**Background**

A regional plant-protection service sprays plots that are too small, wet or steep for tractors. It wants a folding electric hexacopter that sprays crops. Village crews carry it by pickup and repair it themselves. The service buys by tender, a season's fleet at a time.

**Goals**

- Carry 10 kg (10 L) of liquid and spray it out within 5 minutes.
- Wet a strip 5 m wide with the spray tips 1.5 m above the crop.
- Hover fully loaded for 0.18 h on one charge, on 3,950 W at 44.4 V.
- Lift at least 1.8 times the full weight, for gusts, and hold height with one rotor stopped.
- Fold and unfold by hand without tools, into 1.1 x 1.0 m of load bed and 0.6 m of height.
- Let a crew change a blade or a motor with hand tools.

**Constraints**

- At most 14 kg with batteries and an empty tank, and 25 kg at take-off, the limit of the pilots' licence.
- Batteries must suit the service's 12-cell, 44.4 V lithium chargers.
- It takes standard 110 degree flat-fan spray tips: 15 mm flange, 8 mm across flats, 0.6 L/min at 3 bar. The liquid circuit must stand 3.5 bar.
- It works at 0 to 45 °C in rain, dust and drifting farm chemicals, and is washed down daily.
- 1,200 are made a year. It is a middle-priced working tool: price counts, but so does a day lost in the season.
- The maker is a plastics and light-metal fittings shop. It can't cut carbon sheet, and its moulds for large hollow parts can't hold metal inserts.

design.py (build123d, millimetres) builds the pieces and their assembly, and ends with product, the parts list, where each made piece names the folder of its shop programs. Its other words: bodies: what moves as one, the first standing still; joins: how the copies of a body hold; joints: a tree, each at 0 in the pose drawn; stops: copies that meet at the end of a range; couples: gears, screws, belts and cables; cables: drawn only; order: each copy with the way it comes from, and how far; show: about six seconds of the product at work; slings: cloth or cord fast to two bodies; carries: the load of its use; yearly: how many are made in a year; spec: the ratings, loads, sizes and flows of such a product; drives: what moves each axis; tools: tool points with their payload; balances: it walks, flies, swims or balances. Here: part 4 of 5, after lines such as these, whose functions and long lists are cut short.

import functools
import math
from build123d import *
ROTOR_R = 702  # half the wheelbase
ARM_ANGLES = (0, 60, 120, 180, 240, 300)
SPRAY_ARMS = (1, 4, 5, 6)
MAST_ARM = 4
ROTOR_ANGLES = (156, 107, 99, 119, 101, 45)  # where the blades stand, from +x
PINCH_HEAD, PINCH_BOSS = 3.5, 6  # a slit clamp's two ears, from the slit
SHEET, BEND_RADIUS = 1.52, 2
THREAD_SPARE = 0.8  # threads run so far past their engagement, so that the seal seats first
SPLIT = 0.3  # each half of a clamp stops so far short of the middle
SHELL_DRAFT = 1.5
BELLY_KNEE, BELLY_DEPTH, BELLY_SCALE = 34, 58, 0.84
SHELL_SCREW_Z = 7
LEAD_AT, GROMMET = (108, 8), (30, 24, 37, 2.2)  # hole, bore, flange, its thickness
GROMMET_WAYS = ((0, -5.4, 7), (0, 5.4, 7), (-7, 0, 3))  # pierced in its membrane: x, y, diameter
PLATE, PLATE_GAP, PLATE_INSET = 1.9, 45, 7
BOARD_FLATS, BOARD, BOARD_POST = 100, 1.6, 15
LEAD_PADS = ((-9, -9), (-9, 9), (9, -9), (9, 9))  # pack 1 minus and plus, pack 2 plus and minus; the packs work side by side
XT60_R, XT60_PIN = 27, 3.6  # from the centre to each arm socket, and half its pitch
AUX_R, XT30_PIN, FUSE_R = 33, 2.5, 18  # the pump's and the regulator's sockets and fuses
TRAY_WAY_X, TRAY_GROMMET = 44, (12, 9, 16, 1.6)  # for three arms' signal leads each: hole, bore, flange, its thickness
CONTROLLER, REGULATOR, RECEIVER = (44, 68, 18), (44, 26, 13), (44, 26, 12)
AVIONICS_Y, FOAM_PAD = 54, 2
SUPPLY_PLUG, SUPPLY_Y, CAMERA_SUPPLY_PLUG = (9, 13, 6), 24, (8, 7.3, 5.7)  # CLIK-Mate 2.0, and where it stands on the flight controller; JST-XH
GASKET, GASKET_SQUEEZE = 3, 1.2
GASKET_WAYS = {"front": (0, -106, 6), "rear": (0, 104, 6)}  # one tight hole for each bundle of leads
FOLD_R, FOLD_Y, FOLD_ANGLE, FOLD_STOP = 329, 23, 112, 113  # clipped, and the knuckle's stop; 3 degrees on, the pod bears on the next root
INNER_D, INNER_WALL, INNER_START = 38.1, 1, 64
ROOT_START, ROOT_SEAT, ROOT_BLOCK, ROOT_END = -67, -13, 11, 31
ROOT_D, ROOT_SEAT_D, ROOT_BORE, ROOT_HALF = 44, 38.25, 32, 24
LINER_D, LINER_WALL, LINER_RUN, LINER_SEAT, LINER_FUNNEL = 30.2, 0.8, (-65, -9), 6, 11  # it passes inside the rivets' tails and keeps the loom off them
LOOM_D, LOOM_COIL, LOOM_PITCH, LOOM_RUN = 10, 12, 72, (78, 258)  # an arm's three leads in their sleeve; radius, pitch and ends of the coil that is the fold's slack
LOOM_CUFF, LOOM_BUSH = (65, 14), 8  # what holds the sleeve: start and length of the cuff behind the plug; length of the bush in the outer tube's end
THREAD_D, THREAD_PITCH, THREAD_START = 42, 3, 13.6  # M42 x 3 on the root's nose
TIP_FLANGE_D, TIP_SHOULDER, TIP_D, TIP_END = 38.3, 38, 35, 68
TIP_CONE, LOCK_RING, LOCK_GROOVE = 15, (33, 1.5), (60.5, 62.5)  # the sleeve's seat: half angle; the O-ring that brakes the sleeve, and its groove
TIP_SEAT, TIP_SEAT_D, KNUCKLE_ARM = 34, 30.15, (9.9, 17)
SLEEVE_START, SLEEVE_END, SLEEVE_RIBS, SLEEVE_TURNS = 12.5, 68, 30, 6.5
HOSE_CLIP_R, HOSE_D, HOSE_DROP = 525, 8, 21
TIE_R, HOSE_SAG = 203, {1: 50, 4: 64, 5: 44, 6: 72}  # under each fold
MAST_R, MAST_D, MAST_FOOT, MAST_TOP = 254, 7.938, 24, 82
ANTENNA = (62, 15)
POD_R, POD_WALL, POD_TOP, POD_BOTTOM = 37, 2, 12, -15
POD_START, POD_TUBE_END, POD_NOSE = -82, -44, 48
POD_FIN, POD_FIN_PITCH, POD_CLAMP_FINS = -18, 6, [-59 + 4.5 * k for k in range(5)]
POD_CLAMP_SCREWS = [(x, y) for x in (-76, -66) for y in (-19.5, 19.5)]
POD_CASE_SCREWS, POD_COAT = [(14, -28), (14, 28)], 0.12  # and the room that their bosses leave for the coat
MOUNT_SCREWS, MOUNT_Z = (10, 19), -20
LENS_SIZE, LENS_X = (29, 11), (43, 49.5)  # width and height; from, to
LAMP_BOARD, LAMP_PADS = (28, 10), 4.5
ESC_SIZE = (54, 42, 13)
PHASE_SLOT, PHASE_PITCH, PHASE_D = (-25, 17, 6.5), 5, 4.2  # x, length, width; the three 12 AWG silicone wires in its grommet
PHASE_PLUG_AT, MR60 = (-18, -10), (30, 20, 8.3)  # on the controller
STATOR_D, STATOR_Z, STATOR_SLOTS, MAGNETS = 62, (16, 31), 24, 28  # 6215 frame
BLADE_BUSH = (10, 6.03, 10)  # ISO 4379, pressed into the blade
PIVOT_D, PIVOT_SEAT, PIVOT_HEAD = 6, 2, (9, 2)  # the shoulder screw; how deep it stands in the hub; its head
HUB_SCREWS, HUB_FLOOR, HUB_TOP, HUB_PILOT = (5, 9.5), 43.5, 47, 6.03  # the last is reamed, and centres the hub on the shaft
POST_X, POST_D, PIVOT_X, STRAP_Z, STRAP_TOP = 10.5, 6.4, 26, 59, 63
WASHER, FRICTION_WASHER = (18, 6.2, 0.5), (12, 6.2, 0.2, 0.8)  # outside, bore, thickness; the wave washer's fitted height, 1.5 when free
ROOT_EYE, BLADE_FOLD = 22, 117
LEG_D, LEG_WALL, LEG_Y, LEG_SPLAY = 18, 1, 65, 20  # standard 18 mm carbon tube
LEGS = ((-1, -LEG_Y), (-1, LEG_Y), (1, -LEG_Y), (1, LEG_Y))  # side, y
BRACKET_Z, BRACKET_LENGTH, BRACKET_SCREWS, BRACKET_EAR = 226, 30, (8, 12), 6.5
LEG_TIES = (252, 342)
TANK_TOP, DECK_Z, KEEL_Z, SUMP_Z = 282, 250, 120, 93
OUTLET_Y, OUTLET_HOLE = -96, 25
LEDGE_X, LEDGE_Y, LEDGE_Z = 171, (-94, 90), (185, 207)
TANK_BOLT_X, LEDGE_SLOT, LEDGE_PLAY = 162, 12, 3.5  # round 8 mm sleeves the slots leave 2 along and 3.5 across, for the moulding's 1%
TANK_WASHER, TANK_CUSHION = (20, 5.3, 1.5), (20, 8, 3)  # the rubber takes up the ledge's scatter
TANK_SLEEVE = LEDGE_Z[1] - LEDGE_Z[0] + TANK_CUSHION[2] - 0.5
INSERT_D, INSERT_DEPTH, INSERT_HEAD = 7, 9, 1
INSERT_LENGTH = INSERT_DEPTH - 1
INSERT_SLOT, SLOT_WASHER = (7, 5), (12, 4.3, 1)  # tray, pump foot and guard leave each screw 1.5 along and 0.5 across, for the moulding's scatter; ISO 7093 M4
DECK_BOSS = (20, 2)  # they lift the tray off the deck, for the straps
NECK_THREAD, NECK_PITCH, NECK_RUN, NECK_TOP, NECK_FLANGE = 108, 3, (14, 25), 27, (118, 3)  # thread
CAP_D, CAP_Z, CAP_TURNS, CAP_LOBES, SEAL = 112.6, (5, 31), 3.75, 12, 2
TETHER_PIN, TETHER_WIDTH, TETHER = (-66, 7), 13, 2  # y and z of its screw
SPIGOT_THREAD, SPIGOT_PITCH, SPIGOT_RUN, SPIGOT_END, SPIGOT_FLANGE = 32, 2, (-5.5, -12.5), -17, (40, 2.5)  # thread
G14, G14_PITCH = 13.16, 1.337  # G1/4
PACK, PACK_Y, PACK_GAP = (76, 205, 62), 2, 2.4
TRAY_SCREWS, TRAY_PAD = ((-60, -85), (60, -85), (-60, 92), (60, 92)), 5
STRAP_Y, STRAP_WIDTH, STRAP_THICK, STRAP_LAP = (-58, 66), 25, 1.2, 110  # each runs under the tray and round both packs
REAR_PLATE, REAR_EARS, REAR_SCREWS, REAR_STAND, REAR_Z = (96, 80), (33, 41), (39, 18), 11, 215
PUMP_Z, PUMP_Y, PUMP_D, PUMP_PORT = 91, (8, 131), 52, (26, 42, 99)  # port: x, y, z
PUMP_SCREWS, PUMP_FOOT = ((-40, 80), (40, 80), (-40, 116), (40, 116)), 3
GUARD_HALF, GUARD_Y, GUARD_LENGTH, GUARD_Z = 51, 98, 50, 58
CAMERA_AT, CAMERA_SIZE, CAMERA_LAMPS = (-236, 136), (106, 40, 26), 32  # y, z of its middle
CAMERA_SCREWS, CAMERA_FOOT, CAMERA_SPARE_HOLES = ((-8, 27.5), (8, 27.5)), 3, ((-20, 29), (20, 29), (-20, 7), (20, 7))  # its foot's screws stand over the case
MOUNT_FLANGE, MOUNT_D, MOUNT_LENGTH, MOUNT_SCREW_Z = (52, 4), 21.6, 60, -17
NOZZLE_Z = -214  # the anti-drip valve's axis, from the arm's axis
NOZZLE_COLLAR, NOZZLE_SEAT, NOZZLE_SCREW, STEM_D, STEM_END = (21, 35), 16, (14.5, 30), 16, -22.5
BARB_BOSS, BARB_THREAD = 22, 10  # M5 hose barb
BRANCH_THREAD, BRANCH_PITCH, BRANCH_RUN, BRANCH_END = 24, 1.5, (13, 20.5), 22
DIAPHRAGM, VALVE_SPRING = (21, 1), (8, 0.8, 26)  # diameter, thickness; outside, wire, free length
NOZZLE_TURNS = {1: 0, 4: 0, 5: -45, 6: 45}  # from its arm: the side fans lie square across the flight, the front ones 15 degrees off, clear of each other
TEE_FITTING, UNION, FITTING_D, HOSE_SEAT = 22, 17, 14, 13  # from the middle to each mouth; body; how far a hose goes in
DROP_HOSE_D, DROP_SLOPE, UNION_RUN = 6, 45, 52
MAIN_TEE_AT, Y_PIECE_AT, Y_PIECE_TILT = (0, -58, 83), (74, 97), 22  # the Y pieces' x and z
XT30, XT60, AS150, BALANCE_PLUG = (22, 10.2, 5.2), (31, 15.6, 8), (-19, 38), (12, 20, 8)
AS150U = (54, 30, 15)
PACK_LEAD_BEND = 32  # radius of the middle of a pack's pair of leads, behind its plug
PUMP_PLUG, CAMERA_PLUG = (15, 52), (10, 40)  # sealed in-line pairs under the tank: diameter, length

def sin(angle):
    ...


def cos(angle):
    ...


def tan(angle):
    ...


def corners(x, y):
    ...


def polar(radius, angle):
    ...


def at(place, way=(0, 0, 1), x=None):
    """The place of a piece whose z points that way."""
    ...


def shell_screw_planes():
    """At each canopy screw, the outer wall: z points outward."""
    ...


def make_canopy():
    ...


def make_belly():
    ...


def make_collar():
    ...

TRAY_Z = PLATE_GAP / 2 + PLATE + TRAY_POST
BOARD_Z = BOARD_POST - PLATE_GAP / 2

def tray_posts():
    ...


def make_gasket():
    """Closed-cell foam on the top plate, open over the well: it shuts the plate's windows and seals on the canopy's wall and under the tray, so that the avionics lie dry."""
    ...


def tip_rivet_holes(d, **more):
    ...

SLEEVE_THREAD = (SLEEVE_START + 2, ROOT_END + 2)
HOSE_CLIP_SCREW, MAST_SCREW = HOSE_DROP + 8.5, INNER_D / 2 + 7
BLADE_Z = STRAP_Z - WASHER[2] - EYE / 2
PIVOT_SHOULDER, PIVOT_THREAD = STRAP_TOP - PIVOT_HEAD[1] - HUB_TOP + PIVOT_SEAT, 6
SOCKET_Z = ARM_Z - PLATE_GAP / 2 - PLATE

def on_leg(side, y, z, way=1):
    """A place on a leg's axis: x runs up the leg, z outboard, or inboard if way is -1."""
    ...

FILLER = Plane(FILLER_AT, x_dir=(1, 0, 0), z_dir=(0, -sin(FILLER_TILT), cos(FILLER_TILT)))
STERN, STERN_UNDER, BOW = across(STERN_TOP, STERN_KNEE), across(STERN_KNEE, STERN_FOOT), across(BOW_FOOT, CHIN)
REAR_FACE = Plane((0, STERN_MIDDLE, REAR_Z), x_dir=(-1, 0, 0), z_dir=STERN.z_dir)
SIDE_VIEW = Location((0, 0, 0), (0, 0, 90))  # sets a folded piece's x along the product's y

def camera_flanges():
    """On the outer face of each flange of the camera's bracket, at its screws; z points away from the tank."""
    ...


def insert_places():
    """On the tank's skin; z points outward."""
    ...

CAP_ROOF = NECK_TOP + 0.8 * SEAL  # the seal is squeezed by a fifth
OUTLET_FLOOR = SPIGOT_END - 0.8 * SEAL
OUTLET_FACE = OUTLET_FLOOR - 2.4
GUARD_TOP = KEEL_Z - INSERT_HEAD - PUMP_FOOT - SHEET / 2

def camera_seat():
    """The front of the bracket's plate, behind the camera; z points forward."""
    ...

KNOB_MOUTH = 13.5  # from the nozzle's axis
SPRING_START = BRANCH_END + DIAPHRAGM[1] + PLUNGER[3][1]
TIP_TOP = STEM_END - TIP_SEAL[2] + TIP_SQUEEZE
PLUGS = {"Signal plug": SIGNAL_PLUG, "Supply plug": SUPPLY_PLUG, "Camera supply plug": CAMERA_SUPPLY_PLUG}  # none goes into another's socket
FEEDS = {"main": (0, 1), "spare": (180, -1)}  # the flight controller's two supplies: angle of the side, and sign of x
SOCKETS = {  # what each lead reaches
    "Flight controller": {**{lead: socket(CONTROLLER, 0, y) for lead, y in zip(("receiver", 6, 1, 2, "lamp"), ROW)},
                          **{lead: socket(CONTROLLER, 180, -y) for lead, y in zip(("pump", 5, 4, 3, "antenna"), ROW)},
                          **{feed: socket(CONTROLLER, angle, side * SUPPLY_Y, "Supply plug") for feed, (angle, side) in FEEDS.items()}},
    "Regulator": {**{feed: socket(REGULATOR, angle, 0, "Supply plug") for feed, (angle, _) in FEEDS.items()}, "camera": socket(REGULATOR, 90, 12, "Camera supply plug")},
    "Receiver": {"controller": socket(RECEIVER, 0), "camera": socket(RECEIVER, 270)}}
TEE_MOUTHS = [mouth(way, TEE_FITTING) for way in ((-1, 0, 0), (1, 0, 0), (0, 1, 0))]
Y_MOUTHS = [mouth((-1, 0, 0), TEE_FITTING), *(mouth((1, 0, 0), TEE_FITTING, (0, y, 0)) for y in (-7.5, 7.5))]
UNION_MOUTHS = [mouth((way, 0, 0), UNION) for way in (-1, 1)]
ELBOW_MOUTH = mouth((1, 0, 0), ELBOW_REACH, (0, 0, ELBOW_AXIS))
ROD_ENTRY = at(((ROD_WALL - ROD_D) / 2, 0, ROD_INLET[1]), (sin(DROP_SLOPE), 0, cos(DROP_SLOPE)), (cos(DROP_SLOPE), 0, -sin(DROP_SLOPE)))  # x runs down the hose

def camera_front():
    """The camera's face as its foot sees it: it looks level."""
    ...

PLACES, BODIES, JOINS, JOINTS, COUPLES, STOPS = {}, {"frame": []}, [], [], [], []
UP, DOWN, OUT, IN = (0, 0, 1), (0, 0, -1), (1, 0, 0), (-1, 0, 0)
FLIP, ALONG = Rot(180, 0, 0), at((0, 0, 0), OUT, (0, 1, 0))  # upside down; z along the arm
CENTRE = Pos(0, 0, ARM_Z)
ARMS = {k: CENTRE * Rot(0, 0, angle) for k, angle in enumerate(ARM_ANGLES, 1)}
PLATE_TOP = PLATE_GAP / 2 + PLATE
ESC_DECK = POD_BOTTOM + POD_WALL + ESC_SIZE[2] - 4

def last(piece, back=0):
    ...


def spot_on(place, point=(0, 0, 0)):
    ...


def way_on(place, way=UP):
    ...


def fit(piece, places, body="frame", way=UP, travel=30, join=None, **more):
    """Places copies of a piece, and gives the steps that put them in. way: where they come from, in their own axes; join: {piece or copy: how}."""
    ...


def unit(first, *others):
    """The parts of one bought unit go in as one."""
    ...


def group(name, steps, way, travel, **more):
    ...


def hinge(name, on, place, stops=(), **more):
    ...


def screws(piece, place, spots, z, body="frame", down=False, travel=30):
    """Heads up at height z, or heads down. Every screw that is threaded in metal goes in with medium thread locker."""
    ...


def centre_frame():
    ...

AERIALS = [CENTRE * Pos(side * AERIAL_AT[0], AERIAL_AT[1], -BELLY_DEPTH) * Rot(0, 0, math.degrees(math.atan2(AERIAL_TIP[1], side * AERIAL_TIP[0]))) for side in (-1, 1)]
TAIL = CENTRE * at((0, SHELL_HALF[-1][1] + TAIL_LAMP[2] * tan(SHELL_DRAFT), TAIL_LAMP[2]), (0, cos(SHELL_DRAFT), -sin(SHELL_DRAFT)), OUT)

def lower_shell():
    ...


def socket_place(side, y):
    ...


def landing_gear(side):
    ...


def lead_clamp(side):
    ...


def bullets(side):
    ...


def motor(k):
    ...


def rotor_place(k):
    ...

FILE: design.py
def outer_arm(k):
    fold, pod, arm = ARMS[k] * Pos(FOLD_R, 0), ARMS[k] * Pos(ROTOR_R, 0), f"arm {k}"
    lens = pod * Pos(LENS_X[0], 0, -SPLIT - LENS_SIZE[1] / 2) * ALONG
    steps = [
        *fit("Fold tip", fold, arm),
        *fit("Lock ring", fold * Pos(sum(LOCK_GROOVE) / 2, 0) * ALONG, arm, travel=12),
        *fit("Outer tube", fold, arm, OUT, 45, {"Fold tip": "glue"}),
        *fit("Flush rivet", [fold * at(h["at"], -Vector(h["along"])) for h in tip_rivet_holes(TIP_D - 0.6)], arm, travel=10, join={"Fold tip": "crimp", "Outer tube": "crimp"})]
    sleeve = fit("Lock sleeve", fold * ALONG, f"sleeve {k}", travel=330)
    if k in SPRAY_ARMS:
        clip = ARMS[k] * Pos(HOSE_CLIP_R, 0) * ALONG
        sleeve += [*fit("Hose clip", clip, arm, travel=145, join={"Outer tube": "clamp"}), *fit("Pinch screw", clip * at((PINCH_HEAD, -HOSE_CLIP_SCREW, 0), OUT), arm)]
    power = [
        *fit("Loom bush", pod * Pos(POD_TUBE_END, 0) * ALONG * FLIP, arm, DOWN, 15, {"Outer tube": "press"}),  # the loom is fed in from this end, plug first
        *fit("Loom cuff", ARMS[k] * Pos(LOOM_CUFF[0], 0) * ALONG, in_place="threaded"),
        *group(f"motor {k}", motor(k), UP, 30),
        *group(f"pod bottom {k}", [
            *fit("Pod bottom", pod, arm),
            *fit("Speed controller", pod * Pos(0, 0, POD_BOTTOM + POD_WALL), arm, join={"Pod bottom": "glue"}),
            *fit("Phase plug", pod * Pos(*PHASE_PLUG_AT, ESC_DECK), arm, join={"Speed controller": "glue"}),  # its socket is potted on; the motor's half is plugged in with the pod open
            *group(f"lamp {k}", [
                *fit("Lens", lens, arm, join={"Pod bottom": "glue"}),  # bedded in silicone
                *fit("Lamp board", lens * Pos(0, 0, -BOARD), arm, DOWN, join={"Lens": "glue"})], UP, 30),
            *fit("Pod gasket", pod * Pos(0, 0, -SPLIT), arm, join={"Pod bottom": "glue"})], DOWN, 30),
        *screws("Pod screw", pod, POD_CLAMP_SCREWS, 10, arm),
        *screws("Case screw", pod, POD_CASE_SCREWS, POD_FIN - 0.5, arm, down=True)]
    JOINS.extend([last(half), last("Outer tube"), "clamp"] for half in ("Pod top", "Pod bottom"))
    pin = fold * Pos(0, FOLD_Y)
    knuckle = [last("Fold tip"), f"Fold root-{k}"]
    hinge(arm, "frame", pin, [knuckle, knuckle], range=[0, FOLD_STOP], after=fold_after(k), holds_by=[last("Lock sleeve"), f"Fold root-{k}"])
    # The sleeve rides on the tip and screws onto the root; off that thread it slides on along the tube
    JOINTS.append({"name": f"sleeve {k}", "type": "turn-slide", "on": arm, "moves": f"sleeve {k}", "at": spot_on(fold), "axis": way_on(fold, OUT),
                   "range": {"turn": [0, 360 * SLEEVE_TURNS], "slide": [0, THREAD_PITCH * SLEEVE_TURNS]}})
    COUPLES.append({"follows": f"sleeve {k}.slide", "drive": f"sleeve {k}.turn", "ratio": THREAD_PITCH / 360, "between": [last("Lock sleeve"), f"Fold root-{k}"]})
    return [
        *group(f"outer arm {k}", steps, way_on(fold, OUT), 40),
        *fit("Fold bolt", pin * Pos(0, 0, ROOT_HALF), travel=60),
        *fit("Lock nut M5", pin * Pos(0, 0, -ROOT_HALF) * FLIP),
        *sleeve, *power]


def parked(k):
    """The hub stands across the arm, with both blades folded back along it."""
    turn = (ARM_ANGLES[k - 1] + 90 - ROTOR_ANGLES[k - 1]) * (1 if k % 2 else -1)
    return {f"rotor {k}": turn % 360, f"blade {k}a": 90, f"blade {k}b": -90}


def fold_after(k):
    """The blades are parked, the lock is undone, and the arm ahead makes room."""
    ahead = k % 6 + 1
    return {**parked(k), **parked(ahead), **parked(ahead % 6 + 1), f"sleeve {k}.turn": 360 * SLEEVE_TURNS, f"sleeve {ahead}.turn": 360 * SLEEVE_TURNS, f"arm {ahead}": 70}


def propeller(k):
    """Each blade is made up on its pivot under the strap, so that the shoulder pilots its washers; then the strap is screwed down."""
    # Blades are sorted into pairs within 10 g mm on a moment scale. Each propeller is then balanced on a mandrel in its hub's pilot to G6.3, 1.4 g mm,
    # by scraping under the heavy tip, and stays together as a set.
    spin, rotor = rotor_place(k), f"rotor {k}"
    pivots = [spin * Rot(0, 0, a) * Pos(PIVOT_X, 0) for a in (0, 180)]
    hub = [*fit("Propeller hub", spin, rotor), *screws("Hub screw", spin, corners(*HUB_SCREWS), HUB_FLOOR, rotor)]
    steps = [*fit("Propeller strap", spin, rotor), *fit("Pivot bolt", [pivot * Pos(0, 0, STRAP_TOP - PIVOT_HEAD[1]) for pivot in pivots], rotor)]
    for pivot, letter in zip(pivots, "ab"):
        name, blade = f"blade {k}{letter}", "Anticlockwise blade" if k % 2 else "Clockwise blade"
        steps += [
            *fit("Blade washer", pivot * Pos(0, 0, STRAP_Z - WASHER[2]), rotor, DOWN),
            *group(name, [
                *fit(blade, pivot * Pos(0, 0, BLADE_Z), name),
                *fit("Blade bush", pivot * Pos(0, 0, BLADE_Z - BLADE_BUSH[2] / 2), name, join={blade: "press"})], DOWN, 30),
            *fit("Blade washer", pivot * Pos(0, 0, HUB_TOP + FRICTION_WASHER[3]), rotor, DOWN),
            *fit("Friction washer", pivot * Pos(0, 0, HUB_TOP), rotor, DOWN)]
        post = [last(blade), last("Propeller hub")]
        hinge(name, rotor, pivot, [post, post], range=[-BLADE_FOLD, BLADE_FOLD], holds_by=[last("Blade washer"), last(blade)])  # 0.1 N m; in flight its own pull holds it out
    return [*hub, *group(f"blades {k}", steps, UP, 30), *screws("Hub screw", spin, [(-POST_X, 0), (POST_X, 0)], STRAP_TOP, rotor)]


def push_in(piece, place, mouths, collars=None, body="frame", **more):
    collars = collars or [f"{piece} collar"] * len(mouths)
    return unit(fit(piece, place, body, **more), *(fit(collar, place * m, body) for collar, m in zip(collars, mouths)))


def union_place(k):
    return ARMS[k] * Pos(ROTOR_R, 0) * ROD_ENTRY * Pos(-UNION_RUN, 0)


def sprayer(k):
    """The hose goes on its barb on the bench; its free end is fed up the rod and drawn out of the side hole as the nozzle goes on."""
    pod, arm = ARMS[k] * Pos(ROTOR_R, 0), f"arm {k}"
    mount, nozzle = pod * Pos(0, 0, MOUNT_Z), pod * Pos(0, 0, NOZZLE_Z) * Rot(0, 0, NOZZLE_TURNS[k])
    valve = nozzle * at((0, 0, 0), IN, (0, 1, 0))
    bayonet = {"turn": {"at": spot_on(nozzle), "axis": UP, "angle": 90}}
    return [
        *fit("Rod mount", mount, arm, DOWN),
        *screws("Mount screw", mount, corners(*MOUNT_SCREWS), -MOUNT_FLANGE[1], arm, down=True, travel=12),
        *fit("Drop rod", pod, arm, DOWN, 60),
        *fit("Rod screw", mount * at((0, -MOUNT_D / 2, MOUNT_SCREW_Z), (0, -1, 0)), arm),
        *group(f"nozzle {k}", [
            *fit("Nozzle body", nozzle, arm, join={"Drop rod": "clamp"}),
            *fit("Barb seal", nozzle * Pos(0, 0, BARB_BOSS), arm),
            *fit("Hose barb", nozzle * Pos(0, 0, BARB_BOSS + 1), arm),
            *fit("Diaphragm", valve * Pos(0, 0, BRANCH_END), arm),
            *fit("Valve plunger", valve * Pos(0, 0, BRANCH_END + DIAPHRAGM[1]), arm),
            *fit("Valve spring", valve * Pos(0, 0, SPRING_START), arm),
            *fit("Drip knob", valve * Pos(0, 0, KNOB_MOUTH), arm),
            *group(f"drop hose {k}", [
                *fit("Drop hose", pod, arm, join={"Hose barb": "press"}),  # stretched over three barbs
                *fit("Hose ferrule", nozzle * Pos(0, 0, BARB_BOSS + 6), arm, DOWN, 15, {"Drop hose": "crimp"})], UP, 30),
            *group(f"nozzle cap {k}", [
                *fit("Nozzle cap", nozzle, arm, join={"Nozzle body": "snap"}),
                *fit("Spray tip", nozzle * Pos(0, 0, TIP_TOP), arm),
                *fit("Tip seal", nozzle * Pos(0, 0, TIP_TOP), arm, join={"Nozzle cap": "press"})], DOWN, 30, **bayonet)], DOWN, 30),
        *fit("Pinch screw", nozzle * at((NOZZLE_SCREW[0], -PINCH_HEAD, NOZZLE_SCREW[1]), (0, -1, 0)), arm),
        *push_in("Union", union_place(k), UNION_MOUTHS, ["Union collar", "Small union collar"], arm, way=IN, travel=16, join={"Drop hose": "press"})]


OUTLET = Pos(0, OUTLET_Y, SUMP_Z)
OUTLET_ELBOW = OUTLET * at((0, 0, OUTLET_FACE), DOWN, (-sin(35), cos(35), 0))
PUMP_ELBOWS = [at((side * PUMP_PORT[0], *PUMP_PORT[1:]), (side, 0, 0), (0, -cos(20), -sin(20))) for side in (-1, 1)]
MAIN_TEE = Pos(*MAIN_TEE_AT)
SIDES = {side: Pos(0, MAIN_TEE_AT[1], 0) * Rot(0, 0, 90 - 90 * side) for side in (-1, 1)}
Y_PIECE = Pos(Y_PIECE_AT[0], 0, Y_PIECE_AT[1]) * Rot(0, -Y_PIECE_TILT, 0)
DECK = Pos(0, 0, DECK_Z + DECK_BOSS[1] + INSERT_HEAD)
PUMP_AXIS = at((0, 0, PUMP_Z), (0, 1, 0))

def tank_unit():
    filler, seat, rear = FILLER.location, camera_seat().location, REAR_FACE.location
    rear_spots, flange = corners(*REAR_SCREWS), GUARD_TOP - SHEET / 2
    steps = [
        *fit("Tank", Pos()),
        *fit("Tank insert", insert_places(), travel=16, join={"Tank": "press"}),  # with a hot tip
        *fit("Filler neck", filler, join={"Tank": "weld"}),  # hot-plate welded, like the spigot; a blown tank has both moulded on
        *fit("Outlet spigot", OUTLET, way=DOWN, join={"Tank": "weld"}),
        *group("pump", [
            *unit(fit("Pump", Pos()), fit("Pump rotor", PUMP_AXIS, "pump")),
            *(step for place in PUMP_ELBOWS for step in push_in("Elbow", place, [ELBOW_MOUTH]))], DOWN, 30),
        *fit("Pump guard", Pos(0, GUARD_Y, 0), way=(0, 1, 0), travel=65),
        *(step for x, y in PUMP_SCREWS  # in by the guard's open ends, with the tank on its back
          for step in fit("Slot washer", Pos(x, y, flange) * FLIP, path=[[0, math.copysign(15, y - GUARD_Y), 0], [0, 0, -70]])),
        *screws("Pump screw", Pos(), PUMP_SCREWS, flange - SLOT_WASHER[2], down=True, travel=70),
        *fit("Delivery hose", Pos(), join={"Elbow-2": "press"}, in_place="threaded"),
        *push_in("Tee", MAIN_TEE, TEE_MOUTHS, way=(0, -1, 0), travel=14, join={"Delivery hose": "press"})]
    for side in SIDES.values():
        steps += [*fit("Link hose", side, join={"Tee": "press"}, in_place="threaded"),
                  *push_in("Y piece", side * Y_PIECE, Y_MOUTHS, way=OUT, travel=14, join={"Link hose": "press"})]
    steps += [
        *group("outlet", [
            *fit("Outlet cap", OUTLET),
            *fit("Strainer", OUTLET * Pos(0, 0, OUTLET_FLOOR), join={"Outlet cap": "press"}),
            *fit("Outlet seal", OUTLET * Pos(0, 0, OUTLET_FLOOR))], DOWN, 20),
        *push_in("Elbow", OUTLET_ELBOW, [ELBOW_MOUTH]),
        *fit("Suction hose", Pos(), join={"Elbow-1": "press", "Elbow-3": "press"}, in_place="threaded"),
        *group("camera bracket", [
            *fit("Camera bracket", SIDE_VIEW),
            *fit("Clinch nut", [seat * Pos(*spot, -SHEET) * FLIP for spot in CAMERA_SCREWS], travel=8, join={"Camera bracket": "press"})], way_on(BOW.location), 30),
        *fit("Tank screw", camera_flanges(), travel=10),
        *unit(fit("Camera", seat), fit("Camera lamp", [seat * camera_front() * Pos(x, 0) for x in (-CAMERA_LAMPS, CAMERA_LAMPS)])),
        *screws("Camera screw", seat, CAMERA_SCREWS, CAMERA_FOOT, travel=12),
        *screws("Radar spacer", rear, rear_spots, INSERT_HEAD),
        *fit("Rear plate", rear * Pos(0, 0, REAR_STAND)),
        *screws("Radar screw", rear, rear_spots, REAR_STAND + SHEET),
        *fit("Battery tray", DECK, travel=40),
        *screws("Slot washer", DECK, TRAY_SCREWS, SHEET),
        *screws("Tank screw", DECK, TRAY_SCREWS, SHEET + SLOT_WASHER[2]),
        *fit("Battery pad", DECK * Pos(0, 0, SHEET), travel=40, join={"Battery tray": "glue"}),  # self-adhesive
        *group("filler cap", [
            *fit("Filler cap", filler, "filler cap"),
            *fit("Filler seal", filler * Pos(0, 0, CAP_ROOF - SEAL), "filler cap", DOWN, join={"Filler cap": "press"}),
            *fit("Tether", filler),
            *fit("Vent", filler, "filler cap", join={"Filler cap": "snap"}),
            *fit("Breather valve", filler * Pos(0, 0, CAP_ROOF), "filler cap", DOWN, join={"Vent": "press"})], way_on(filler), 30),
        *fit("Tether screw", filler * at((10, *TETHER_PIN), OUT)),
        *fit("Lock nut M3", filler * at((-10, *TETHER_PIN), IN))]
    hinge("pump", "frame", PUMP_AXIS)
    JOINTS.append({"name": "filler cap", "type": "screw", "on": "frame", "moves": "filler cap", "at": spot_on(filler), "axis": way_on(filler), "pitch": NECK_PITCH,
                   "range": [0, 360 * CAP_TURNS], "comes_out": True})
    brackets, bolts = [], []
    for number, (side, y) in enumerate(LEGS, 1):
        cap, bolt, leg = on_leg(side, y, BRACKET_Z), Pos(side * TANK_BOLT_X, y, LEDGE_Z[1] - TANK_SLEEVE) * FLIP, {f"Leg-{number}": "clamp"}
        brackets += [*fit("Tank bracket", on_leg(side, y, BRACKET_Z, -1), join=leg), *fit("Bracket cap", cap, join=leg),
                     *screws("Bracket screw", cap, corners(*BRACKET_SCREWS), BRACKET_EAR + 2)]
        bolts += [*fit("Tank sleeve", bolt * FLIP, way=DOWN), *fit("Tank cushion", bolt * FLIP, way=DOWN), *fit("Tank washer", bolt),
                  *fit("Tank bolt", bolt * Pos(0, 0, TANK_WASHER[2]), travel=37)]
    return [*brackets, *group("tank", steps, DOWN, 300), *bolts]


AVIONICS = {"Flight controller": (CONTROLLER, 0), "Regulator": (REGULATOR, AVIONICS_Y), "Receiver": (RECEIVER, -AVIONICS_Y)}


def avionics():
    steps = [*fit("Gasket", CENTRE * Pos(0, 0, PLATE_TOP), join={"Top plate": "glue"}),
             *screws("Tray post", CENTRE, tray_posts(), PLATE_TOP),  # they stay in the gasket's holes
             *group("tray", [
                 *fit("Avionics tray", CENTRE * Pos(0, 0, TRAY_Z)),
                 *fit("Tray grommet", [CENTRE * Pos(side * TRAY_WAY_X, 0, TRAY_Z) for side in (-1, 1)], join={"Avionics tray": "snap"})], UP, 30),
             *screws("Plate screw", CENTRE, tray_posts(), TRAY_Z + SHEET)]
    for piece, (size, y) in AVIONICS.items():
        foam, place = "Small foam pad" if y else "Foam pad", CENTRE * Pos(0, y, TRAY_Z + SHEET)
        steps += [*fit(foam, place, join={"Avionics tray": "glue"}), *fit(piece, place * Pos(0, 0, FOAM_PAD), join={foam: "glue"})]  # self-adhesive
        for plug, spot in SOCKETS[piece].values():
            steps += fit(plug, place * Pos(0, 0, FOAM_PAD) * spot, way=OUT, travel=10, join={piece: "press"})  # latched
    return steps


def upper_shell():
    heads = [CENTRE * plane.location * Pos(0, 0, -(SHELL_SCREW_Z - 2) * tan(SHELL_DRAFT)) for plane in shell_screw_planes()]
    return [*fit("Canopy", CENTRE, travel=90), *fit("Canopy screw", heads, travel=12)]


LEAD_PLUGS = {side: at((side * 146, 180, 293), UP, (-side * cos(20), sin(20), 0)) * turn  # both are wired alike, so that either pack fits either side; one lies on its back
              for side, turn in ((-1, Pos()), (1, Pos(0, 0, AS150U[2]) * FLIP))}
BALANCE_PLUGS = {side: at((side * 22, 142, 292), (0, sin(40), cos(40)), (0, cos(40), -sin(40))) for side in (-1, 1)}


def packs():
    seats = [DECK * Pos(side * (PACK[0] + PACK_GAP) / 2, PACK_Y, SHEET + TRAY_PAD) for side in (-1, 1)]
    steps = [step for seat in seats for step in fit("Pack", seat, path=[[0, 0, 12], [0, 280, 0]])]
    steps += fit("Strap", [DECK * Pos(0, y) for y in STRAP_Y], join={"Battery tray": "tie", "Pack-1": "tie", "Pack-2": "tie"}, in_place="tied")  # hook and loop
    return [*steps, *fit("Pack plug", LEAD_PLUGS[-1]), *fit("Pack plug", LEAD_PLUGS[1], way=DOWN), *fit("Balance plug", list(BALANCE_PLUGS.values()))]


ARM_TIE = [(0, 0, INNER_D), (0, -(INNER_D + HOSE_D) / 2, HOSE_D)]
LEG_TIE = [(0, 0, LEG_D), *((x, -12.4, HOSE_D) for x in (-4, 4))]
PUMP_CORE, PUMP_POLES = 2.4, (-2, 3, 4)  # 18 AWG; in the plug: x and half the pitch of the two cores, and x of the signal lead
PUMP_CORES = {"pump +": -1, "pump -": 1}  # each core's side of the front XT30, along x; minus lies at the bevel, on pin 1
TIED_LEADS = {"pump +": (1.2, -16.8, PUMP_CORE), "pump -": (-1.2, -16.8, PUMP_CORE), "pump signal": (-3.4, -17.4, 2), "camera": (3.8, -17.9, 3)}  # on the hoses of the -x side
PUMP_PLUG_AT, CAMERA_PLUG_AT = at((-92, -14, 94), (-0.6, -0.7, 0.35)), at((-68, -170, 118), (-0.45, 0.89, 0))  # z points up the lead


def leg_tie_place(side, z):
    return socket_place(side, -LEG_Y) * Pos(0, 0, (z - SOCKET_Z) / cos(LEG_SPLAY)) * Rot(0, 0, 90 - 90 * side)


def ties():
    steps = [step for k in SPRAY_ARMS for step in fit("Arm tie", ARMS[k] * Pos(TIE_R, 0) * ALONG, join={f"Inner tube-{k}": "tie"}, in_place="tied")]
    for side, tie in ((-1, "Lead tie"), (1, "Leg tie")):
        steps += fit(tie, [leg_tie_place(side, z) for z in LEG_TIES], join={f"Leg-{LEGS.index((side, -LEG_Y)) + 1}": "tie"}, in_place="tied")
    return [*steps, *fit("Pump plug", PUMP_PLUG_AT), *fit("Camera plug", CAMERA_PLUG_AT, way=DOWN, travel=10)]


ORDER = [*centre_frame(), *lower_shell(), *landing_gear(-1), *landing_gear(1), *lead_clamp(-1), *lead_clamp(1), *(step for k in ARMS for step in outer_arm(k)), *tank_unit(),
         *(step for k in SPRAY_ARMS for step in sprayer(k)), *avionics(), *upper_shell(), *packs(), *ties(), *(step for k in ARMS for step in propeller(k))]


# ---------------------------------------------------------------- cables and long hoses

RED, DARK, CLEAR = "#c8242b plastic", "black rubber", "clear"
POWER_D, LEAD_D, SIGNAL_D = 4.2, 6.5, 2  # 12 and 8 AWG silicone wire; signal cable


def via(place, *points, body="frame"):
    """Points of a cable in a place's own axes; three more numbers give its direction there."""
    return [(body, spot_on(place, p[:3]), way_on(place, p[3:]) if p[3:] else None) for p in points]


def cable(d, finish, *runs):
    points = [point for run in runs for point in run]
    spots = [Vector(spot) for _, spot, _ in points]
    chords = [(b - a).normalized() for a, b in zip(spots, spots[1:])]
    ways = [Vector(way) if way else before + after for (_, _, way), before, after in zip(points, [chords[0], *chords], [*chords, chords[-1]])]
    return {"d": d, "finish": finish, "through": [[body, spot, [round(v, 3) + 0 for v in way.normalized()]] for (body, spot, _), way in zip(points, ways)]}


def plugged(piece, name, leaving=False):
    """A lead's end in its plug on one of the cases."""
    plug, place = SOCKETS[piece][name]
    length, _, height = PLUGS[plug]
    return via(CENTRE * Pos(0, AVIONICS[piece][1], TRAY_Z + SHEET + FOAM_PAD) * place, (length, 0, height / 2, *(OUT if leaving else IN)))


def through_gasket(way, dx, dy, direction=UP):
    x, y, _ = GASKET_WAYS[way]
    return via(CENTRE, (x + dx, y + dy, PLATE_TOP + GASKET / 2, *direction))


def through_arm(k, y=0, z=0):
    """The loom's middle, or a lead so far from it. Its coil in the inner tube gives 60 of slack, and a fold takes 41; from the liner on it runs straight."""
    (start, end), rise = LOOM_RUN, LOOM_PITCH / 4
    quarters = round((end - start) / rise)
    radii = [LOOM_COIL * (0.5 if n in (1, quarters - 1) else 1) for n in range(quarters)]  # it eases in and out
    coil = [(start + rise * n, y + r * cos(90 * n), z + r * sin(90 * n), *((LOOM_PITCH, *polar(2 * math.pi * r, 90 * n + 90)) if r == LOOM_COIL else ()))
            for n, r in enumerate(radii) if n]
    return [*via(ARMS[k], *((x, y, z, *OUT) for x in (LOOM_CUFF[0], sum(LOOM_CUFF))), *coil, *((FOLD_R + x, y, z, *OUT) for x in (LINER_RUN[0], LINER_RUN[1]))),
            *via(ARMS[k], (FOLD_R + TIP_SEAT, y, z, *OUT), (ROTOR_R + POD_TUBE_END + 2, y, z, *OUT), body=f"arm {k}")]


def through_tray(k):
    """Down through a grommet and once round the well, as slack for lifting the tray."""
    angle = ARM_ANGLES[k - 1]
    start = 0 if cos(angle) > 0 else 180
    x, y = polar(1.2, 120 * k)
    sweep, z = (angle - start - 180) % 360 + 180, 9 + 2 * k
    loop = [(*polar(20, start + a), z, *polar(1, start + a + 90), 0) for a in range(90, sweep - 60, 60)]
    return [*via(CENTRE, (cos(start) * TRAY_WAY_X + x, y, TRAY_Z, *DOWN), *loop), *via(ARMS[k], (44, -2, 9))]


def phase_loop(n):
    """From the windings, round the pod's nose and back into the plug: 90 long, so that the shells open by 40 before it is pulled."""
    x, (plug_x, plug_y), z, step = PHASE_SLOT[0], PHASE_PLUG_AT, ESC_DECK + MR60[2] / 2, n * PHASE_PITCH
    return [(x, step, STATOR_Z[0] - 2, *DOWN), (x, step, POD_TOP - POD_WALL - 1, *DOWN), (x + 10, 7 + step, 4.2), (14, 14 + step, 3, *OUT), (28 + step, 2, z + 1, 0, -1, 0),
            (plug_x + MR60[0], plug_y - step, z, *IN)]


def arm_cables(k):
    arm, pod, body = ARMS[k], ARMS[k] * Pos(ROTOR_R, 0), f"arm {k}"
    plug_z, esc = BOARD_Z + BOARD + XT60[2] / 2, -ESC_SIZE[0] / 2
    return [
        cable(LOOM_D, "black fabric", through_arm(k)),
        *(cable(POWER_D, finish, via(arm, (XT60_R + XT60[0], XT60_PIN * way, plug_z, *OUT)), through_arm(k, way * POWER_D / 2, -0.7),
                via(pod, (esc, 3 * way, -3.5, *OUT), body=body)) for finish, way in ((RED, 1), (DARK, -1))),
        cable(SIGNAL_D, "grey rubber", plugged("Flight controller", k, True), through_tray(k), through_arm(k, 0, 1.7), via(pod, (esc, 0, -1.2, *OUT), body=body)),
        *(cable(PHASE_D, finish, via(pod, *phase_loop(n), body=body)) for n, finish in enumerate((RED, "#e9c225 plastic", DARK), -1)),
        *(cable(1.2, finish, via(pod, (-esc, y, -5.8, *OUT), (LENS_X[0] - BOARD, y, -5.8, *OUT), body=body)) for finish, y in ((RED, -LAMP_PADS), (DARK, LAMP_PADS)))]


def pack_leads(side):
    """From the board to the bullet plugs on a rear leg, on to the pack's plug, and into the pack."""
    leads = []
    for finish, way, bullet in zip((DARK, RED), (-1, 1), bullets(side)):
        x, y = LEAD_PADS[1][0] * -side, LEAD_PADS[1][1] * way * -side
        plug = -AS150U[1] / 4 * way, AS150U[2] / 2
        bend = AS150U[0] + PACK_LEAD_BEND + plug[0], -PACK_LEAD_BEND, plug[1], 0, -1, 0
        leads += [
            cable(LEAD_D, finish, via(CENTRE, (x, y, BOARD_Z, *DOWN), (x + side * 22, y, -39, side, 0, 0), (side * 82, LEAD_AT[1] + y * 0.6, -40, side, 0, 0),
                                      (side * LEAD_AT[0], LEAD_AT[1] + y * 0.6, -BELLY_DEPTH, side * 0.45, 0, -1)),
                  via(bullet, (0, 0, AS150[0], *UP))),
            cable(LEAD_D, finish, via(bullet, (0, 0, AS150[1], *UP)), via(LEAD_PLUGS[side], (0, *plug, *OUT))),
            cable(LEAD_D, finish, via(LEAD_PLUGS[side], (AS150U[0], *plug, *OUT), bend), via(Pos(), (side * (62 + 5 * way), PACK_Y + PACK[1] / 2, 282, 0, -1, 0)))]
    return [*leads, cable(3, RED, via(Pos(), (side * 14, PACK_Y + PACK[1] / 2, 300, 0, 1, 0)), via(BALANCE_PLUGS[side], (0, 0, BALANCE_PLUG[2] / 2, *OUT)))]


def arm_hose(k):
    """From a Y piece round the tank's ledge, up a front leg and along the arm to the union."""
    side, front = (1 if k in (1, 6) else -1), k in (5, 6)
    outlet = SIDES[side] * Y_PIECE * Y_MOUTHS[1 if front == (side > 0) else 2]
    shift, under, sag = (-4 if front else 4), -(INNER_D + HOSE_D) / 2, HOSE_SAG[k]
    leg = [point for z in LEG_TIES for point in via(leg_tie_place(side, z), (shift * side, -12.4, 0, *UP))]
    rise = (side * 122, -112, 379) if front else (side * 160, -48, 384)
    return cable(HOSE_D, CLEAR, via(outlet, (0, 0, -HOSE_SEAT, *UP), (0, 0, 4, *UP)),
                 via(Pos(), (side * (140 + shift), -108 + 2 * shift, 134 - shift), (side * (172 + 1.3 * shift), -106, 196)), leg, via(Pos(), rise),
                 via(ARMS[k], (TIE_R, 0, under, *OUT), (290, 14, -0.8 * sag), (360, 20, -sag)),
                 via(ARMS[k], (450, 6, -0.62 * sag), (HOSE_CLIP_R, 0, -HOSE_DROP, *OUT), (590, 0, -23), body=f"arm {k}"),
                 via(union_place(k) * UNION_MOUTHS[0], (0, 0, 3, *DOWN), (0, 0, -HOSE_SEAT, *DOWN), body=f"arm {k}"))


def up_the_leg(lead, n):
    """Through both ties of the front leg on the -x side, into the belly by that leg's window, and to the plates' front window; n: its place in the bundle."""
    x, y, _ = TIED_LEADS[lead]
    tied = [point for z in LEG_TIES for point in via(leg_tie_place(-1, z), (x, y, 0, *UP))]
    return [*via(Pos(), (-152 - 3 * n, -80, 160 - 3 * n), (-180 - 4 * n, -86, 198)), *tied, *via(Pos(), (-106, -77 + 3 * n, 362 - 2 * n)),
            *via(CENTRE, (-84, -76 + 4 * n, -44), (-45, -90 + 4 * n, -43), (-8 + 5 * n, -104, -30))]


def in_line(place, size, end, x=0, y=0):
    """A lead's end at one back of an in-line plug."""
    return via(place, (x, y, end * size[1] / 2, *UP))


def small_cables():
    top, plug_z = TRAY_Z + SHEET + FOAM_PAD + 6, BOARD_Z + BOARD + XT30[2] / 2
    cores, pitch, signal = PUMP_POLES
    colours = {"pump +": RED, "pump -": DARK}
    camera, fork = camera_seat().location * camera_front(), via(CENTRE, (0, -92, top, 0, 1, 0))
    return [
        *(cable(PUMP_CORE, colours[core], via(Pos(), (-15, 14, 79 + pitch * way, *IN), (-50, 14, 79 + pitch * way)), in_line(PUMP_PLUG_AT, PUMP_PLUG, -1, cores, pitch * way))
          for core, way in PUMP_CORES.items()),
        cable(SIGNAL_D, DARK, via(Pos(), (-15, 20, 76, *IN), (-52, 19, 76)), in_line(PUMP_PLUG_AT, PUMP_PLUG, -1, signal)),
        *(cable(PUMP_CORE, colours[core], in_line(PUMP_PLUG_AT, PUMP_PLUG, 1, cores, pitch * way), up_the_leg(core, way / 3),
                via(CENTRE, (way * XT30_PIN, -84, plug_z - 2), (way * XT30_PIN, -AUX_R - XT30[0], plug_z, 0, 1, 0))) for core, way in PUMP_CORES.items()),
        cable(SIGNAL_D, DARK, in_line(PUMP_PLUG_AT, PUMP_PLUG, 1, signal), up_the_leg("pump signal", 1), through_gasket("front", 0, 2),
              via(CENTRE, (-24, -84, top), (-40, -40, top)), plugged("Flight controller", "pump")),
        cable(3, DARK, via(camera, (-47, 0, -CAMERA_SIZE[2], *DOWN)), in_line(CAMERA_PLUG_AT, CAMERA_PLUG, -1)),
        cable(3, DARK, in_line(CAMERA_PLUG_AT, CAMERA_PLUG, 1), via(Pos(), (-112, -96, 138)), up_the_leg("camera", -1), through_gasket("front", 0, -1.4), fork),
        cable(SIGNAL_D, DARK, fork, plugged("Receiver", "camera")),
        cable(SIGNAL_D, RED, fork, via(CENTRE, (-34, -76, top + 4), (-58, -30, top + 4), (-58, 40, top + 4), (-30, 86, top + 4)), plugged("Regulator", "camera")),
        *(cable(SIGNAL_D, "grey rubber", via(place, (0, 0, 8, *UP)), via(CENTRE, (side * 92, -24, -36), (side * 60, -48, -36), (side * 12, -114, -36), (side * 7, -117, 0)),
                through_gasket("front", side * 2, 0.5), via(CENTRE, (side * 12, -AVIONICS_Y - RECEIVER[1] / 2, top, 0, 1, 0)))
          for side, place in zip((-1, 1), AERIALS)),
        cable(3, DARK, via(ARMS[MAST_ARM] * Pos(MAST_R, 0), (0, ANTENNA[0] / 2 + 3, MAST_TOP + 9, 0, 1, 0), (0, 47, MAST_TOP - 8, *DOWN), (-2, 18, 42), (-22, 24, 2),
                           (-60, 12, -32), (-104, -10, -70)),
              via(CENTRE, (-LEAD_AT[0] + GROMMET_WAYS[2][0], LEAD_AT[1], -BELLY_DEPTH, 0.3, 0.1, 1), (-102, 20, -40), (-80, 38, -36), (-20, 92, -36), (-6, 108, 0)),
              through_gasket("rear", -1.4, 0.5), via(CENTRE, (-30, 92, top - 2), (-52, 44, top)), plugged("Flight controller", "antenna")),
        cable(SIGNAL_D, DARK, via(TAIL, (6, 0, -8, *DOWN)), via(CENTRE, (7, 130, -4)), through_gasket("rear", 1.2, 1.5),
              via(CENTRE, (30, 86, top), (52, 40, top)), plugged("Flight controller", "lamp")),
        *(cable(SIGNAL_D, finish, via(CENTRE, (way * XT30_PIN, AUX_R + XT30[0], plug_z, 0, 1, 0), (way * XT30_PIN, 88, 4)), through_gasket("rear", 0.7 + way, way * 0.7 - 1.2),
                via(CENTRE, (6 + way * 1.5, 92, top + 8), (8 + way * 1.5, AVIONICS_Y + REGULATOR[1] / 2, top, 0, -1, 0))) for finish, way in ((DARK, -1), (RED, 1))),  # soldered inside it
        *(cable(4, DARK, plugged("Regulator", feed, True), via(CENTRE, (side * 43, (AVIONICS_Y + SUPPLY_Y) / 2, top + 1)), plugged("Flight controller", feed))
          for feed, (_, side) in FEEDS.items()),
        cable(3, DARK, plugged("Receiver", "controller", True), via(CENTRE, (38, -40, top)), plugged("Flight controller", "receiver"))]


CABLES = [*(lead for k in ARMS for lead in arm_cables(k)), *pack_leads(-1), *pack_leads(1), *map(arm_hose, SPRAY_ARMS), *small_cables()]


# ---------------------------------------------------------------- pieces

NYLON, DIE_CAST, ALUMINIUM, SHEET_ALLOY, RUBBER = "PA6-GF30", "aluminium A380", "aluminium 6061-T6", "aluminium 5052-H32", "rubber EPDM"
BLACK, BLACK_COAT, ANODISED = "#1e1f21 plastic", "#1a1a1c paint", "black anodised"
BLUE, WHITE, CARBON = "#2f6fd0 paint", "#e9eaec plastic", "#2a2b2e plastic"


def made(folder, material, finish, **more):
    return {"folder": folder, "material": material, "finish": finish, **more}


def bought(name, material, finish, grams, **more):
    return {"bought": name, "material": material, "finish": finish, "grams": grams, **more}


def standard(name, finish="stainless steel"):
    return {"bought": name, "finish": finish}


def thread(male, d, pitch, start, end):
    return {"male": male, "d": d, "pitch": pitch, "from": start, "to": end}


PIECES = {
    "Canopy": made("canopy", "ABS", BLUE),
    "Belly": made("belly", "ABS", BLUE),
    "Collar": made("collar", RUBBER, "black rubber"),
    "Gasket": made("gasket", "foam", "black rubber"),
    "Top plate": made("top_plate", ALUMINIUM, ANODISED),
    "Bottom plate": made("bottom_plate", ALUMINIUM, ANODISED),
    "Avionics tray": made("avionics_tray", SHEET_ALLOY, ANODISED),
    "Root clamp": made("root_clamp", DIE_CAST, "aluminium"),
    "Power board": made("power_board", "FR4", "green plastic"),
    "Inner tube": made("inner_tube", ALUMINIUM, ANODISED),

    "Fold root": made("fold_root", NYLON, BLACK, threads=[thread(True, THREAD_D, THREAD_PITCH, [THREAD_START, 0, 0], [ROOT_END, 0, 0])]),
    "Rivet liner": made("rivet_liner", "PA6", WHITE),
    "Loom bush": made("loom_bush", RUBBER, "black rubber"),
    "Fold tip": made("fold_tip", NYLON, BLACK),
    "Lock sleeve": made("lock_sleeve", NYLON, BLACK, threads=[thread(False, THREAD_D, THREAD_PITCH, *([0, 0, z] for z in SLEEVE_THREAD))]),
    "Transport clip": made("transport_clip", NYLON, BLACK),
    "Hose clip": made("hose_clip", NYLON, BLACK),
    "Mast clamp": made("mast_clamp", NYLON, BLACK),
    "Mast": made("mast", ALUMINIUM, ANODISED),
    "Mast plate": made("mast_plate", NYLON, BLACK),
    "Pod top": made("pod_top", DIE_CAST, BLACK_COAT),
    "Pod bottom": made("pod_bottom", DIE_CAST, BLACK_COAT),
    "Lens": made("lens", "PC", "clear"),
    "Pod gasket": made("pod_gasket", "foam", "black rubber"),
    "Phase grommet": made("phase_grommet", RUBBER, "black rubber"),
    "Lamp board": made("lamp_board", "FR4", "white plastic"),
    "Motor base": made("motor_base", ALUMINIUM, "aluminium"),
    "Bearing spacer": made("bearing_spacer", ALUMINIUM, "aluminium"),
    "Motor shaft": made("motor_shaft", "stainless steel 420", "stainless steel"),
    "Bell": made("bell", DIE_CAST, BLACK_COAT),
    "Propeller hub": made("propeller_hub", DIE_CAST, BLACK_COAT),
    "Propeller strap": made("propeller_strap", DIE_CAST, BLACK_COAT),
    "Anticlockwise blade": made("blade_anticlockwise", "PA6-CF30", "#3b3d42 plastic"),
    "Clockwise blade": made("blade_clockwise", "PA6-CF30", "#3b3d42 plastic"),
    "Leg socket": made("leg_socket", DIE_CAST, BLACK_COAT),
    "Outer tee half": made("outer_tee_half", NYLON, BLACK),
    "Inner tee half": made("inner_tee_half", NYLON, BLACK),
    "Skid foam": made("skid_foam", "foam", "black rubber"),
    "Skid plug": made("skid_plug", RUBBER, "black rubber"),
    "Tank bracket": made("tank_bracket", DIE_CAST, BLACK_COAT),
    "Bracket cap": made("bracket_cap", NYLON, BLACK),
    "Holder strap": made("holder_strap", NYLON, BLACK),
    "Plug holder": made("plug_holder", NYLON, BLACK),
    "Tank": made("tank", "HDPE", WHITE),
    "Filler neck": made("filler_neck", "HDPE", BLACK, threads=[thread(True, NECK_THREAD, NECK_PITCH, [0, 0, NECK_RUN[0] - THREAD_SPARE], [0, 0, NECK_RUN[1]])]),
    "Filler cap": made("filler_cap", "PP", BLACK, threads=[thread(False, NECK_THREAD, NECK_PITCH, [0, 0, NECK_RUN[0]], [0, 0, NECK_RUN[1] + THREAD_SPARE])]),
    "Filler seal": made("filler_seal", RUBBER, "black rubber"),
    "Vent": made("vent", "PP", BLACK),
    "Tether": made("tether", RUBBER, "black rubber"),
    "Outlet spigot": made("outlet_spigot", "HDPE", WHITE, threads=[thread(True, SPIGOT_THREAD, SPIGOT_PITCH, [0, 0, SPIGOT_RUN[0] + THREAD_SPARE], [0, 0, SPIGOT_RUN[1]])]),
    "Outlet cap": made("outlet_cap", "PP", WHITE, threads=[thread(False, SPIGOT_THREAD, SPIGOT_PITCH, [0, 0, SPIGOT_RUN[0]], [0, 0, SPIGOT_RUN[1] - THREAD_SPARE])]),
    "Outlet seal": made("outlet_seal", RUBBER, "black rubber"),
    "Battery tray": made("battery_tray", SHEET_ALLOY, ANODISED),
    "Battery pad": made("battery_pad", "foam", "black rubber"),
    "Rear plate": made("rear_plate", SHEET_ALLOY, ANODISED),
    "Pump guard": made("pump_guard", SHEET_ALLOY, ANODISED),
    "Camera bracket": made("camera_bracket", SHEET_ALLOY, ANODISED),
    "Rod mount": made("rod_mount", NYLON, BLACK),
    "Drop rod": made("drop_rod", ALUMINIUM, ANODISED),
    "Nozzle body": made("nozzle_body", "acetal (POM)", BLACK, threads=[thread(True, BRANCH_THREAD, BRANCH_PITCH, *([-x, 0, 0] for x in BRANCH_RUN))]),
    "Drip knob": made("drip_knob", "acetal (POM)", BLACK, threads=[thread(False, BRANCH_THREAD, BRANCH_PITCH, [0, 0, 0], [0, 0, BRANCH_RUN[1] + THREAD_SPARE - KNOB_MOUTH])]),
    "Diaphragm": made("diaphragm", RUBBER, "black rubber"),
    "Valve plunger": made("valve_plunger", "acetal (POM)", "white plastic"),
    "Valve spring": made("valve_spring", "stainless steel 304", "stainless steel"),
    "Nozzle cap": made("nozzle_cap", "acetal (POM)", "#17b583 plastic"),
    "Tip seal": made("tip_seal", RUBBER, "black rubber"),
    "Outer tube": bought("carbon fibre tube 30 x 27, roll-wrapped, 295 long, drilled", "carbon fibre", CARBON, 62),
    "Leg": bought("carbon fibre tube 18 x 16, roll-wrapped, 374 long, drilled", "carbon fibre", CARBON, 31),
    "Skid": bought("carbon fibre tube 18 x 16, roll-wrapped, 498 long", "carbon fibre", CARBON, 41),
    "Stator": bought("frameless outrunner motor 6215, 180 rpm/V, 24 slots, 28 magnets, 44.4 V, 2400 W", "laminated silicon steel, copper", "copper", 190),
    "Magnet ring": bought("frameless outrunner motor 6215, 180 rpm/V, 24 slots, 28 magnets, 44.4 V, 2400 W", "steel ring with neodymium magnets", BLACK_COAT, 90),
    "Bearing inner ring": standard("BEARING 626"),  # stainless, with rubber seals on both sides
    "Bearing outer ring": standard("BEARING 626"),
    "Blade bush": bought("solid bronze bush ISO 4379 6 x 10 x 10, CuSn8, greased", "phosphor bronze", "bronze", 4.4),
    "Balancing putty": bought("two-part epoxy resin balancing putty", "epoxy resin", "#3f66d8 plastic", 0.04),
    "Friction washer": bought("wave spring washer 6.2 x 12 x 0.2, free height 1.5, 50 N at 0.8", "stainless spring steel 301", "stainless steel", 0.13, flexible=True),
    "Preload washer": bought("wave spring washer 6.2 x 9.8 x 0.15, free height 1.6, 25 N at 1", "stainless spring steel 301", "stainless steel", 0.05, flexible=True),
    "Shim": bought("shim ring 6 x 12 x 0.5, stainless, DIN 988", "stainless steel 304", "stainless steel", 0.33),
    "E-clip": standard("DIN6799 5"),
    "Speed controller": bought("brushless speed controller 80 A, 6 to 14 cells, field-oriented, potted, with current telemetry and 12 V lamp output", "epoxy", BLACK, 85),
    "Flight controller": bought("flight controller for spraying multirotors 5 V 5 W, two supply inputs, two processors, three inertial units", "aluminium", "#b4232a paint", 90),
    "Regulator": bought("power module, 60 V at most, with a soldered input lead, two outputs of 5 V 3 A with voltage sensing, and one of 12 V 2 A", "aluminium", BLACK_COAT, 40),
    "Receiver": bought("radio receiver 2.4 GHz 5 V 1 W, with video link", "ABS", BLACK, 20),
    "Foam pad": bought("double-sided foam pad 40 x 64 x 2", "foam", "grey rubber", 1),
    "Small foam pad": bought("double-sided foam pad 40 x 22 x 2", "foam", "grey rubber", 0.4),
    "Antenna": bought("satellite antenna with compass 5 V 0.5 W, 62 across", "ABS", "white plastic", 40),
    "Aerial": bought("whip aerial 2.4 GHz with M6 bulkhead foot", "TPE", BLACK, 14, threads=[thread(True, 6, 1, [0, 0, 0], [0, 0, 8])]),
    "Tail lamp": bought("status lamp module, three-colour LED 5 V 1 W", "PC", "clear", 6),
    "Camera": bought("camera with two LED lamps 12 V 6 W", "aluminium", BLACK_COAT, 110),
    "Camera lamp": bought("camera with two LED lamps 12 V 6 W", "PC", "#f4f1e2 plastic", 1),
    "Pack": bought("lithium polymer pack 12S 44.4 V 8 Ah 25C, with thermistor and a protection board that cuts off charging only", "lithium polymer cells", "#55585c plastic", 2000),
    "Strap": bought("hook-and-loop battery strap 25 x 600", "webbing", "black fabric", 14, flexible=True),
    "Arm plug": bought("XT60PW plug and board socket 60 A", "PA6", "#e9a825 plastic", 7),
    "Phase plug": bought("MR60 three-pole motor plug and socket 60 A", "PA6", "#e9a825 plastic", 8),
    "Small plug": bought("XT30PW plug and board socket 15 A", "PA6", "#e9a825 plastic", 2.5),
    "Pack plug": bought("AS150U anti-spark plug and socket, 70 A continuous, 150 A peak, yellow", "PA6", "#e9a825 plastic", 36),
    "Balance plug": bought("JST-XAD balance plug, 2 x 7 pins", "PA6", "white plastic", 1.5),
    "Signal plug": bought("JST-GH keyed signal plug, 4 pins", "PA6", "white plastic", 0.2),
    "Supply plug": bought("Molex CLIK-Mate 2.0 keyed power plug, 6 pins of 3 A", "PA6", "white plastic", 0.6),  # two each for 5 V and ground, and two for sensing
    "Camera supply plug": bought("JST-XH keyed plug, 2 pins of 3 A", "PA6", "white plastic", 0.3),
    "Pump plug": bought("keyed in-line plug and socket, IP67, 60 V, 2 poles of 15 A and 2 for signals", "TPU", "#c8242b plastic", 12),
    "Camera plug": bought("keyed in-line plug and socket M8, IP67, 4 poles of 3 A", "TPU", BLACK, 7),
    "Loom cuff": bought("glue-lined heat-shrink cuff 12 to 4, 14 long", "polyolefin", "black rubber", 0.4, flexible=True),
    "Red bullet plug": bought("AS150 bullet plug and socket 150 A, red", "PA6", "#c8242b plastic", 13),
    "Black bullet plug": bought("AS150 bullet plug and socket 150 A, black", "PA6", BLACK, 13),
    "Pump": bought("diaphragm pump with brushless motor and controller, 44.4 V 60 W, 5 L/min, 0.35 MPa, IP67", "PA6-GF30", BLACK, 290,
                   threads=[thread(False, G14, G14_PITCH, [x, *PUMP_PORT[1:]], [x * 0.62, *PUMP_PORT[1:]]) for x in (-PUMP_PORT[0], PUMP_PORT[0])]),
    "Pump rotor": bought("diaphragm pump with brushless motor and controller, 44.4 V 60 W, 5 L/min, 0.35 MPa, IP67", "steel", BLACK_COAT, 98),
    "Elbow": bought("black push-fit stud elbow for water, G1/4 to 8 mm hose, 10 bar", "PBT, brass", BLACK, 21, threads=[thread(True, G14, G14_PITCH, [0, 0, 0], [0, 0, -7])]),
    "Elbow collar": bought("black push-fit stud elbow for water, G1/4 to 8 mm hose, 10 bar", "POM", "#3f66d8 plastic", 0.4),
    "Tee": bought("push-in tee, 8 mm tube, 10 bar", "PBT", BLACK, 10),
    "Tee collar": bought("push-in tee, 8 mm tube, 10 bar", "POM", "#3f66d8 plastic", 0.4),
    "Y piece": bought("push-in Y piece, 8 mm tube, 10 bar", "PBT", BLACK, 10),
    "Y piece collar": bought("push-in Y piece, 8 mm tube, 10 bar", "POM", "#3f66d8 plastic", 0.4),
    "Union": bought("push-in reducing union, 8 to 6 mm tube, 10 bar", "PBT", BLACK, 6),
    "Union collar": bought("push-in reducing union, 8 to 6 mm tube, 10 bar", "POM", "#3f66d8 plastic", 0.4),
    "Small union collar": bought("push-in reducing union, 8 to 6 mm tube, 10 bar", "POM", "#3f66d8 plastic", 0.4),
    "Suction hose": bought("polyurethane hose 8 x 6, 130 long", "TPU", "clear", 3.5, flexible=True, tube=HOSE_D),
    "Delivery hose": bought("polyurethane hose 8 x 6, 105 long", "TPU", "clear", 2.8, flexible=True, tube=HOSE_D),
    "Link hose": bought("polyurethane hose 8 x 6, 60 long", "TPU", "clear", 1.6, flexible=True, tube=HOSE_D),
    "Drop hose": bought("polyurethane hose 6 x 4, 150 long", "TPU", "clear", 3, flexible=True, tube=DROP_HOSE_D),
    "Hose barb": bought("hose barb fitting M5 x 10, hose 4 mm, straight, brass", "brass", "brass", 4, threads=[thread(True, 5, 0.8, [0, 0, 0], [0, 0, -BARB_THREAD])]),
    "Barb seal": standard("NYLON M5", "white plastic"),
    "Hose ferrule": bought("crimp ferrule for 6 mm hose, 10 long", "stainless steel 304", "stainless steel", 0.6),
    "Strainer": bought("cup strainer 20 mm, 50 mesh", "stainless steel 304", "stainless steel", 2),
    "Breather valve": bought("duckbill check valve for a 6 mm spigot, EPDM, opens at 5 mbar", RUBBER, "black rubber", 0.8),
    "Spray tip": bought("flat fan spray tip 110-015, 0.6 L/min at 0.3 MPa", "POM", "#17b583 plastic", 1.5),
    "Arm tie": bought("cable tie 3.6 x 200, nylon, 180 N", "pa66", "natural white nylon", 1, flexible=True),
    "Leg tie": bought("cable tie 3.6 x 140, nylon, 180 N", "pa66", "natural white nylon", 0.7, flexible=True),
    "Lead tie": bought("cable tie 3.6 x 140, nylon, 180 N", "pa66", "natural white nylon", 0.7, flexible=True),
    "Rivet": bought("aluminium blind rivet 3.2 x 8 with dome head", "aluminium", "aluminium", 0.4),
    "Flush rivet": bought("stainless blind rivet 3.2 x 8 with countersunk head", "stainless steel 304", "stainless steel", 0.5),
    "Lock ring": standard("ORING 33x1.5", "black rubber"),
    "Tank insert": bought("heat-set insert M4 x 9 for a 7 mm hole, flanged, knurled and grooved", "stainless steel 303", "stainless steel", 2.1,
                          threads=[thread(False, 4, 0.7, [0, 0, INSERT_HEAD], [0, 0, -INSERT_LENGTH])]),
    "Plate spacer": bought("aluminium round spacer M3 x 45, threaded, outside 6", "aluminium", "aluminium", 2.5, threads=[thread(False, 3, 0.5, [0, 0, 0], [0, 0, PLATE_GAP])]),
    "Board post": bought("aluminium round spacer M3 x 15, threaded, outside 6", "aluminium", "aluminium", 0.9, threads=[thread(False, 3, 0.5, [0, 0, 0], [0, 0, BOARD_POST])]),
    "Tray post": bought("aluminium round spacer M3 x 2, plain, outside 6", "aluminium", "aluminium", 0.1),
    "Radar spacer": bought("aluminium round spacer M4 x 10, plain, outside 8", "aluminium", "aluminium", 1),
    "Tank sleeve": bought("aluminium round spacer M5 x 24.5, plain, outside 8", "aluminium", "aluminium", 1.9),
    "Tank washer": bought("penny washer 5.3 x 20 x 1.5", "stainless steel 304", "stainless steel", 3.4),
    "Slot washer": bought("large washer ISO 7093 M4, 4.3 x 12 x 1", "stainless steel 304", "stainless steel", 0.8),
    "Tank cushion": bought("rubber washer 8 x 20 x 3, EPDM", RUBBER, "black rubber", 0.9),
    "Post screw": standard("ISO7380 M3x6"),
    "Plate screw": standard("ISO7380 M3x8"),
    "Base screw": standard("ISO7380 M3x8"),
    "Camera screw": standard("ISO7380 M3x8"),
    "Hub screw": standard("ISO4762 M3x10"),
    "Mount screw": standard("ISO7380 M3x10"),
    "Bracket screw": standard("ISO7380 M3x16"),
    "Pod screw": standard("ISO7380 M3x20"),
    "Case screw": standard("ISO7380 M3x25"),
    "Tether screw": standard("ISO7380 M3x25"),
    "Tank screw": standard("ISO7380 M4x8"),
    "Pump screw": standard("ISO7380 M4x12"),
    "Radar screw": standard("ISO7380 M4x20"),
    "Tank bolt": standard("ISO7380 M5x35"),
    "Fold bolt": standard("ISO7380 M5x55"),
    "Clamp bolt": standard("ISO4762 M3x16"),
    "Socket bolt": standard("ISO4762 M3x16"),
    "Leg bolt": standard("ISO7380 M4x30"),
    "Pivot bolt": bought("low-head shoulder screw 6 x 16, M4 x 6, class 12.9, black zinc-nickel", "alloy steel", "blackened steel", 4.9,
                         threads=[thread(True, 4, 0.7, [0, 0, -PIVOT_SHOULDER], [0, 0, -PIVOT_SHOULDER - PIVOT_THREAD])]),
    "Canopy screw": standard("TAPPING 2.2x9.5", "blackened steel"),
    "Pinch screw": standard("TAPPING 2.2x9.5"),
    "Rod screw": standard("TAPPING 2.9x6.5"),
    "Holder screw": standard("TAPPING 2.9x16"),
    "Tee screw": standard("TAPPING 2.9x16"),
    "Long tee screw": standard("TAPPING 2.9x22"),
    "Lock nut M3": standard("ISO10511 M3"),
    "Lock nut M5": standard("ISO7040 M5"),
    "Aerial nut": standard("ISO4035 M6"),
    "Clinch nut": standard("CLINCH M3"),
    "Clip pin": bought("slotted spring pin ISO 8752 3 x 40, heavy duty, 6.32 kN", "spring steel", "blackened steel", 1.3, flexible=True),
    "Grommet": bought("rubber membrane grommet for a 30 mm hole, 2 mm panel", "rubber", "black rubber", 4.6, flexible=True),
    "Tray grommet": bought("rubber membrane grommet for a 12 mm hole, 1.5 mm panel", "rubber", "black rubber", 0.6, flexible=True),  # a signal plug stretches through it
    "Blade washer": bought("acetal thrust washer 6.2 x 18 x 0.5", "POM", BLACK, 0.16),
}


if __name__ == "__main__":
    canopy = make_canopy()
    belly = make_belly()
    collar = make_collar()
    gasket = make_gasket()
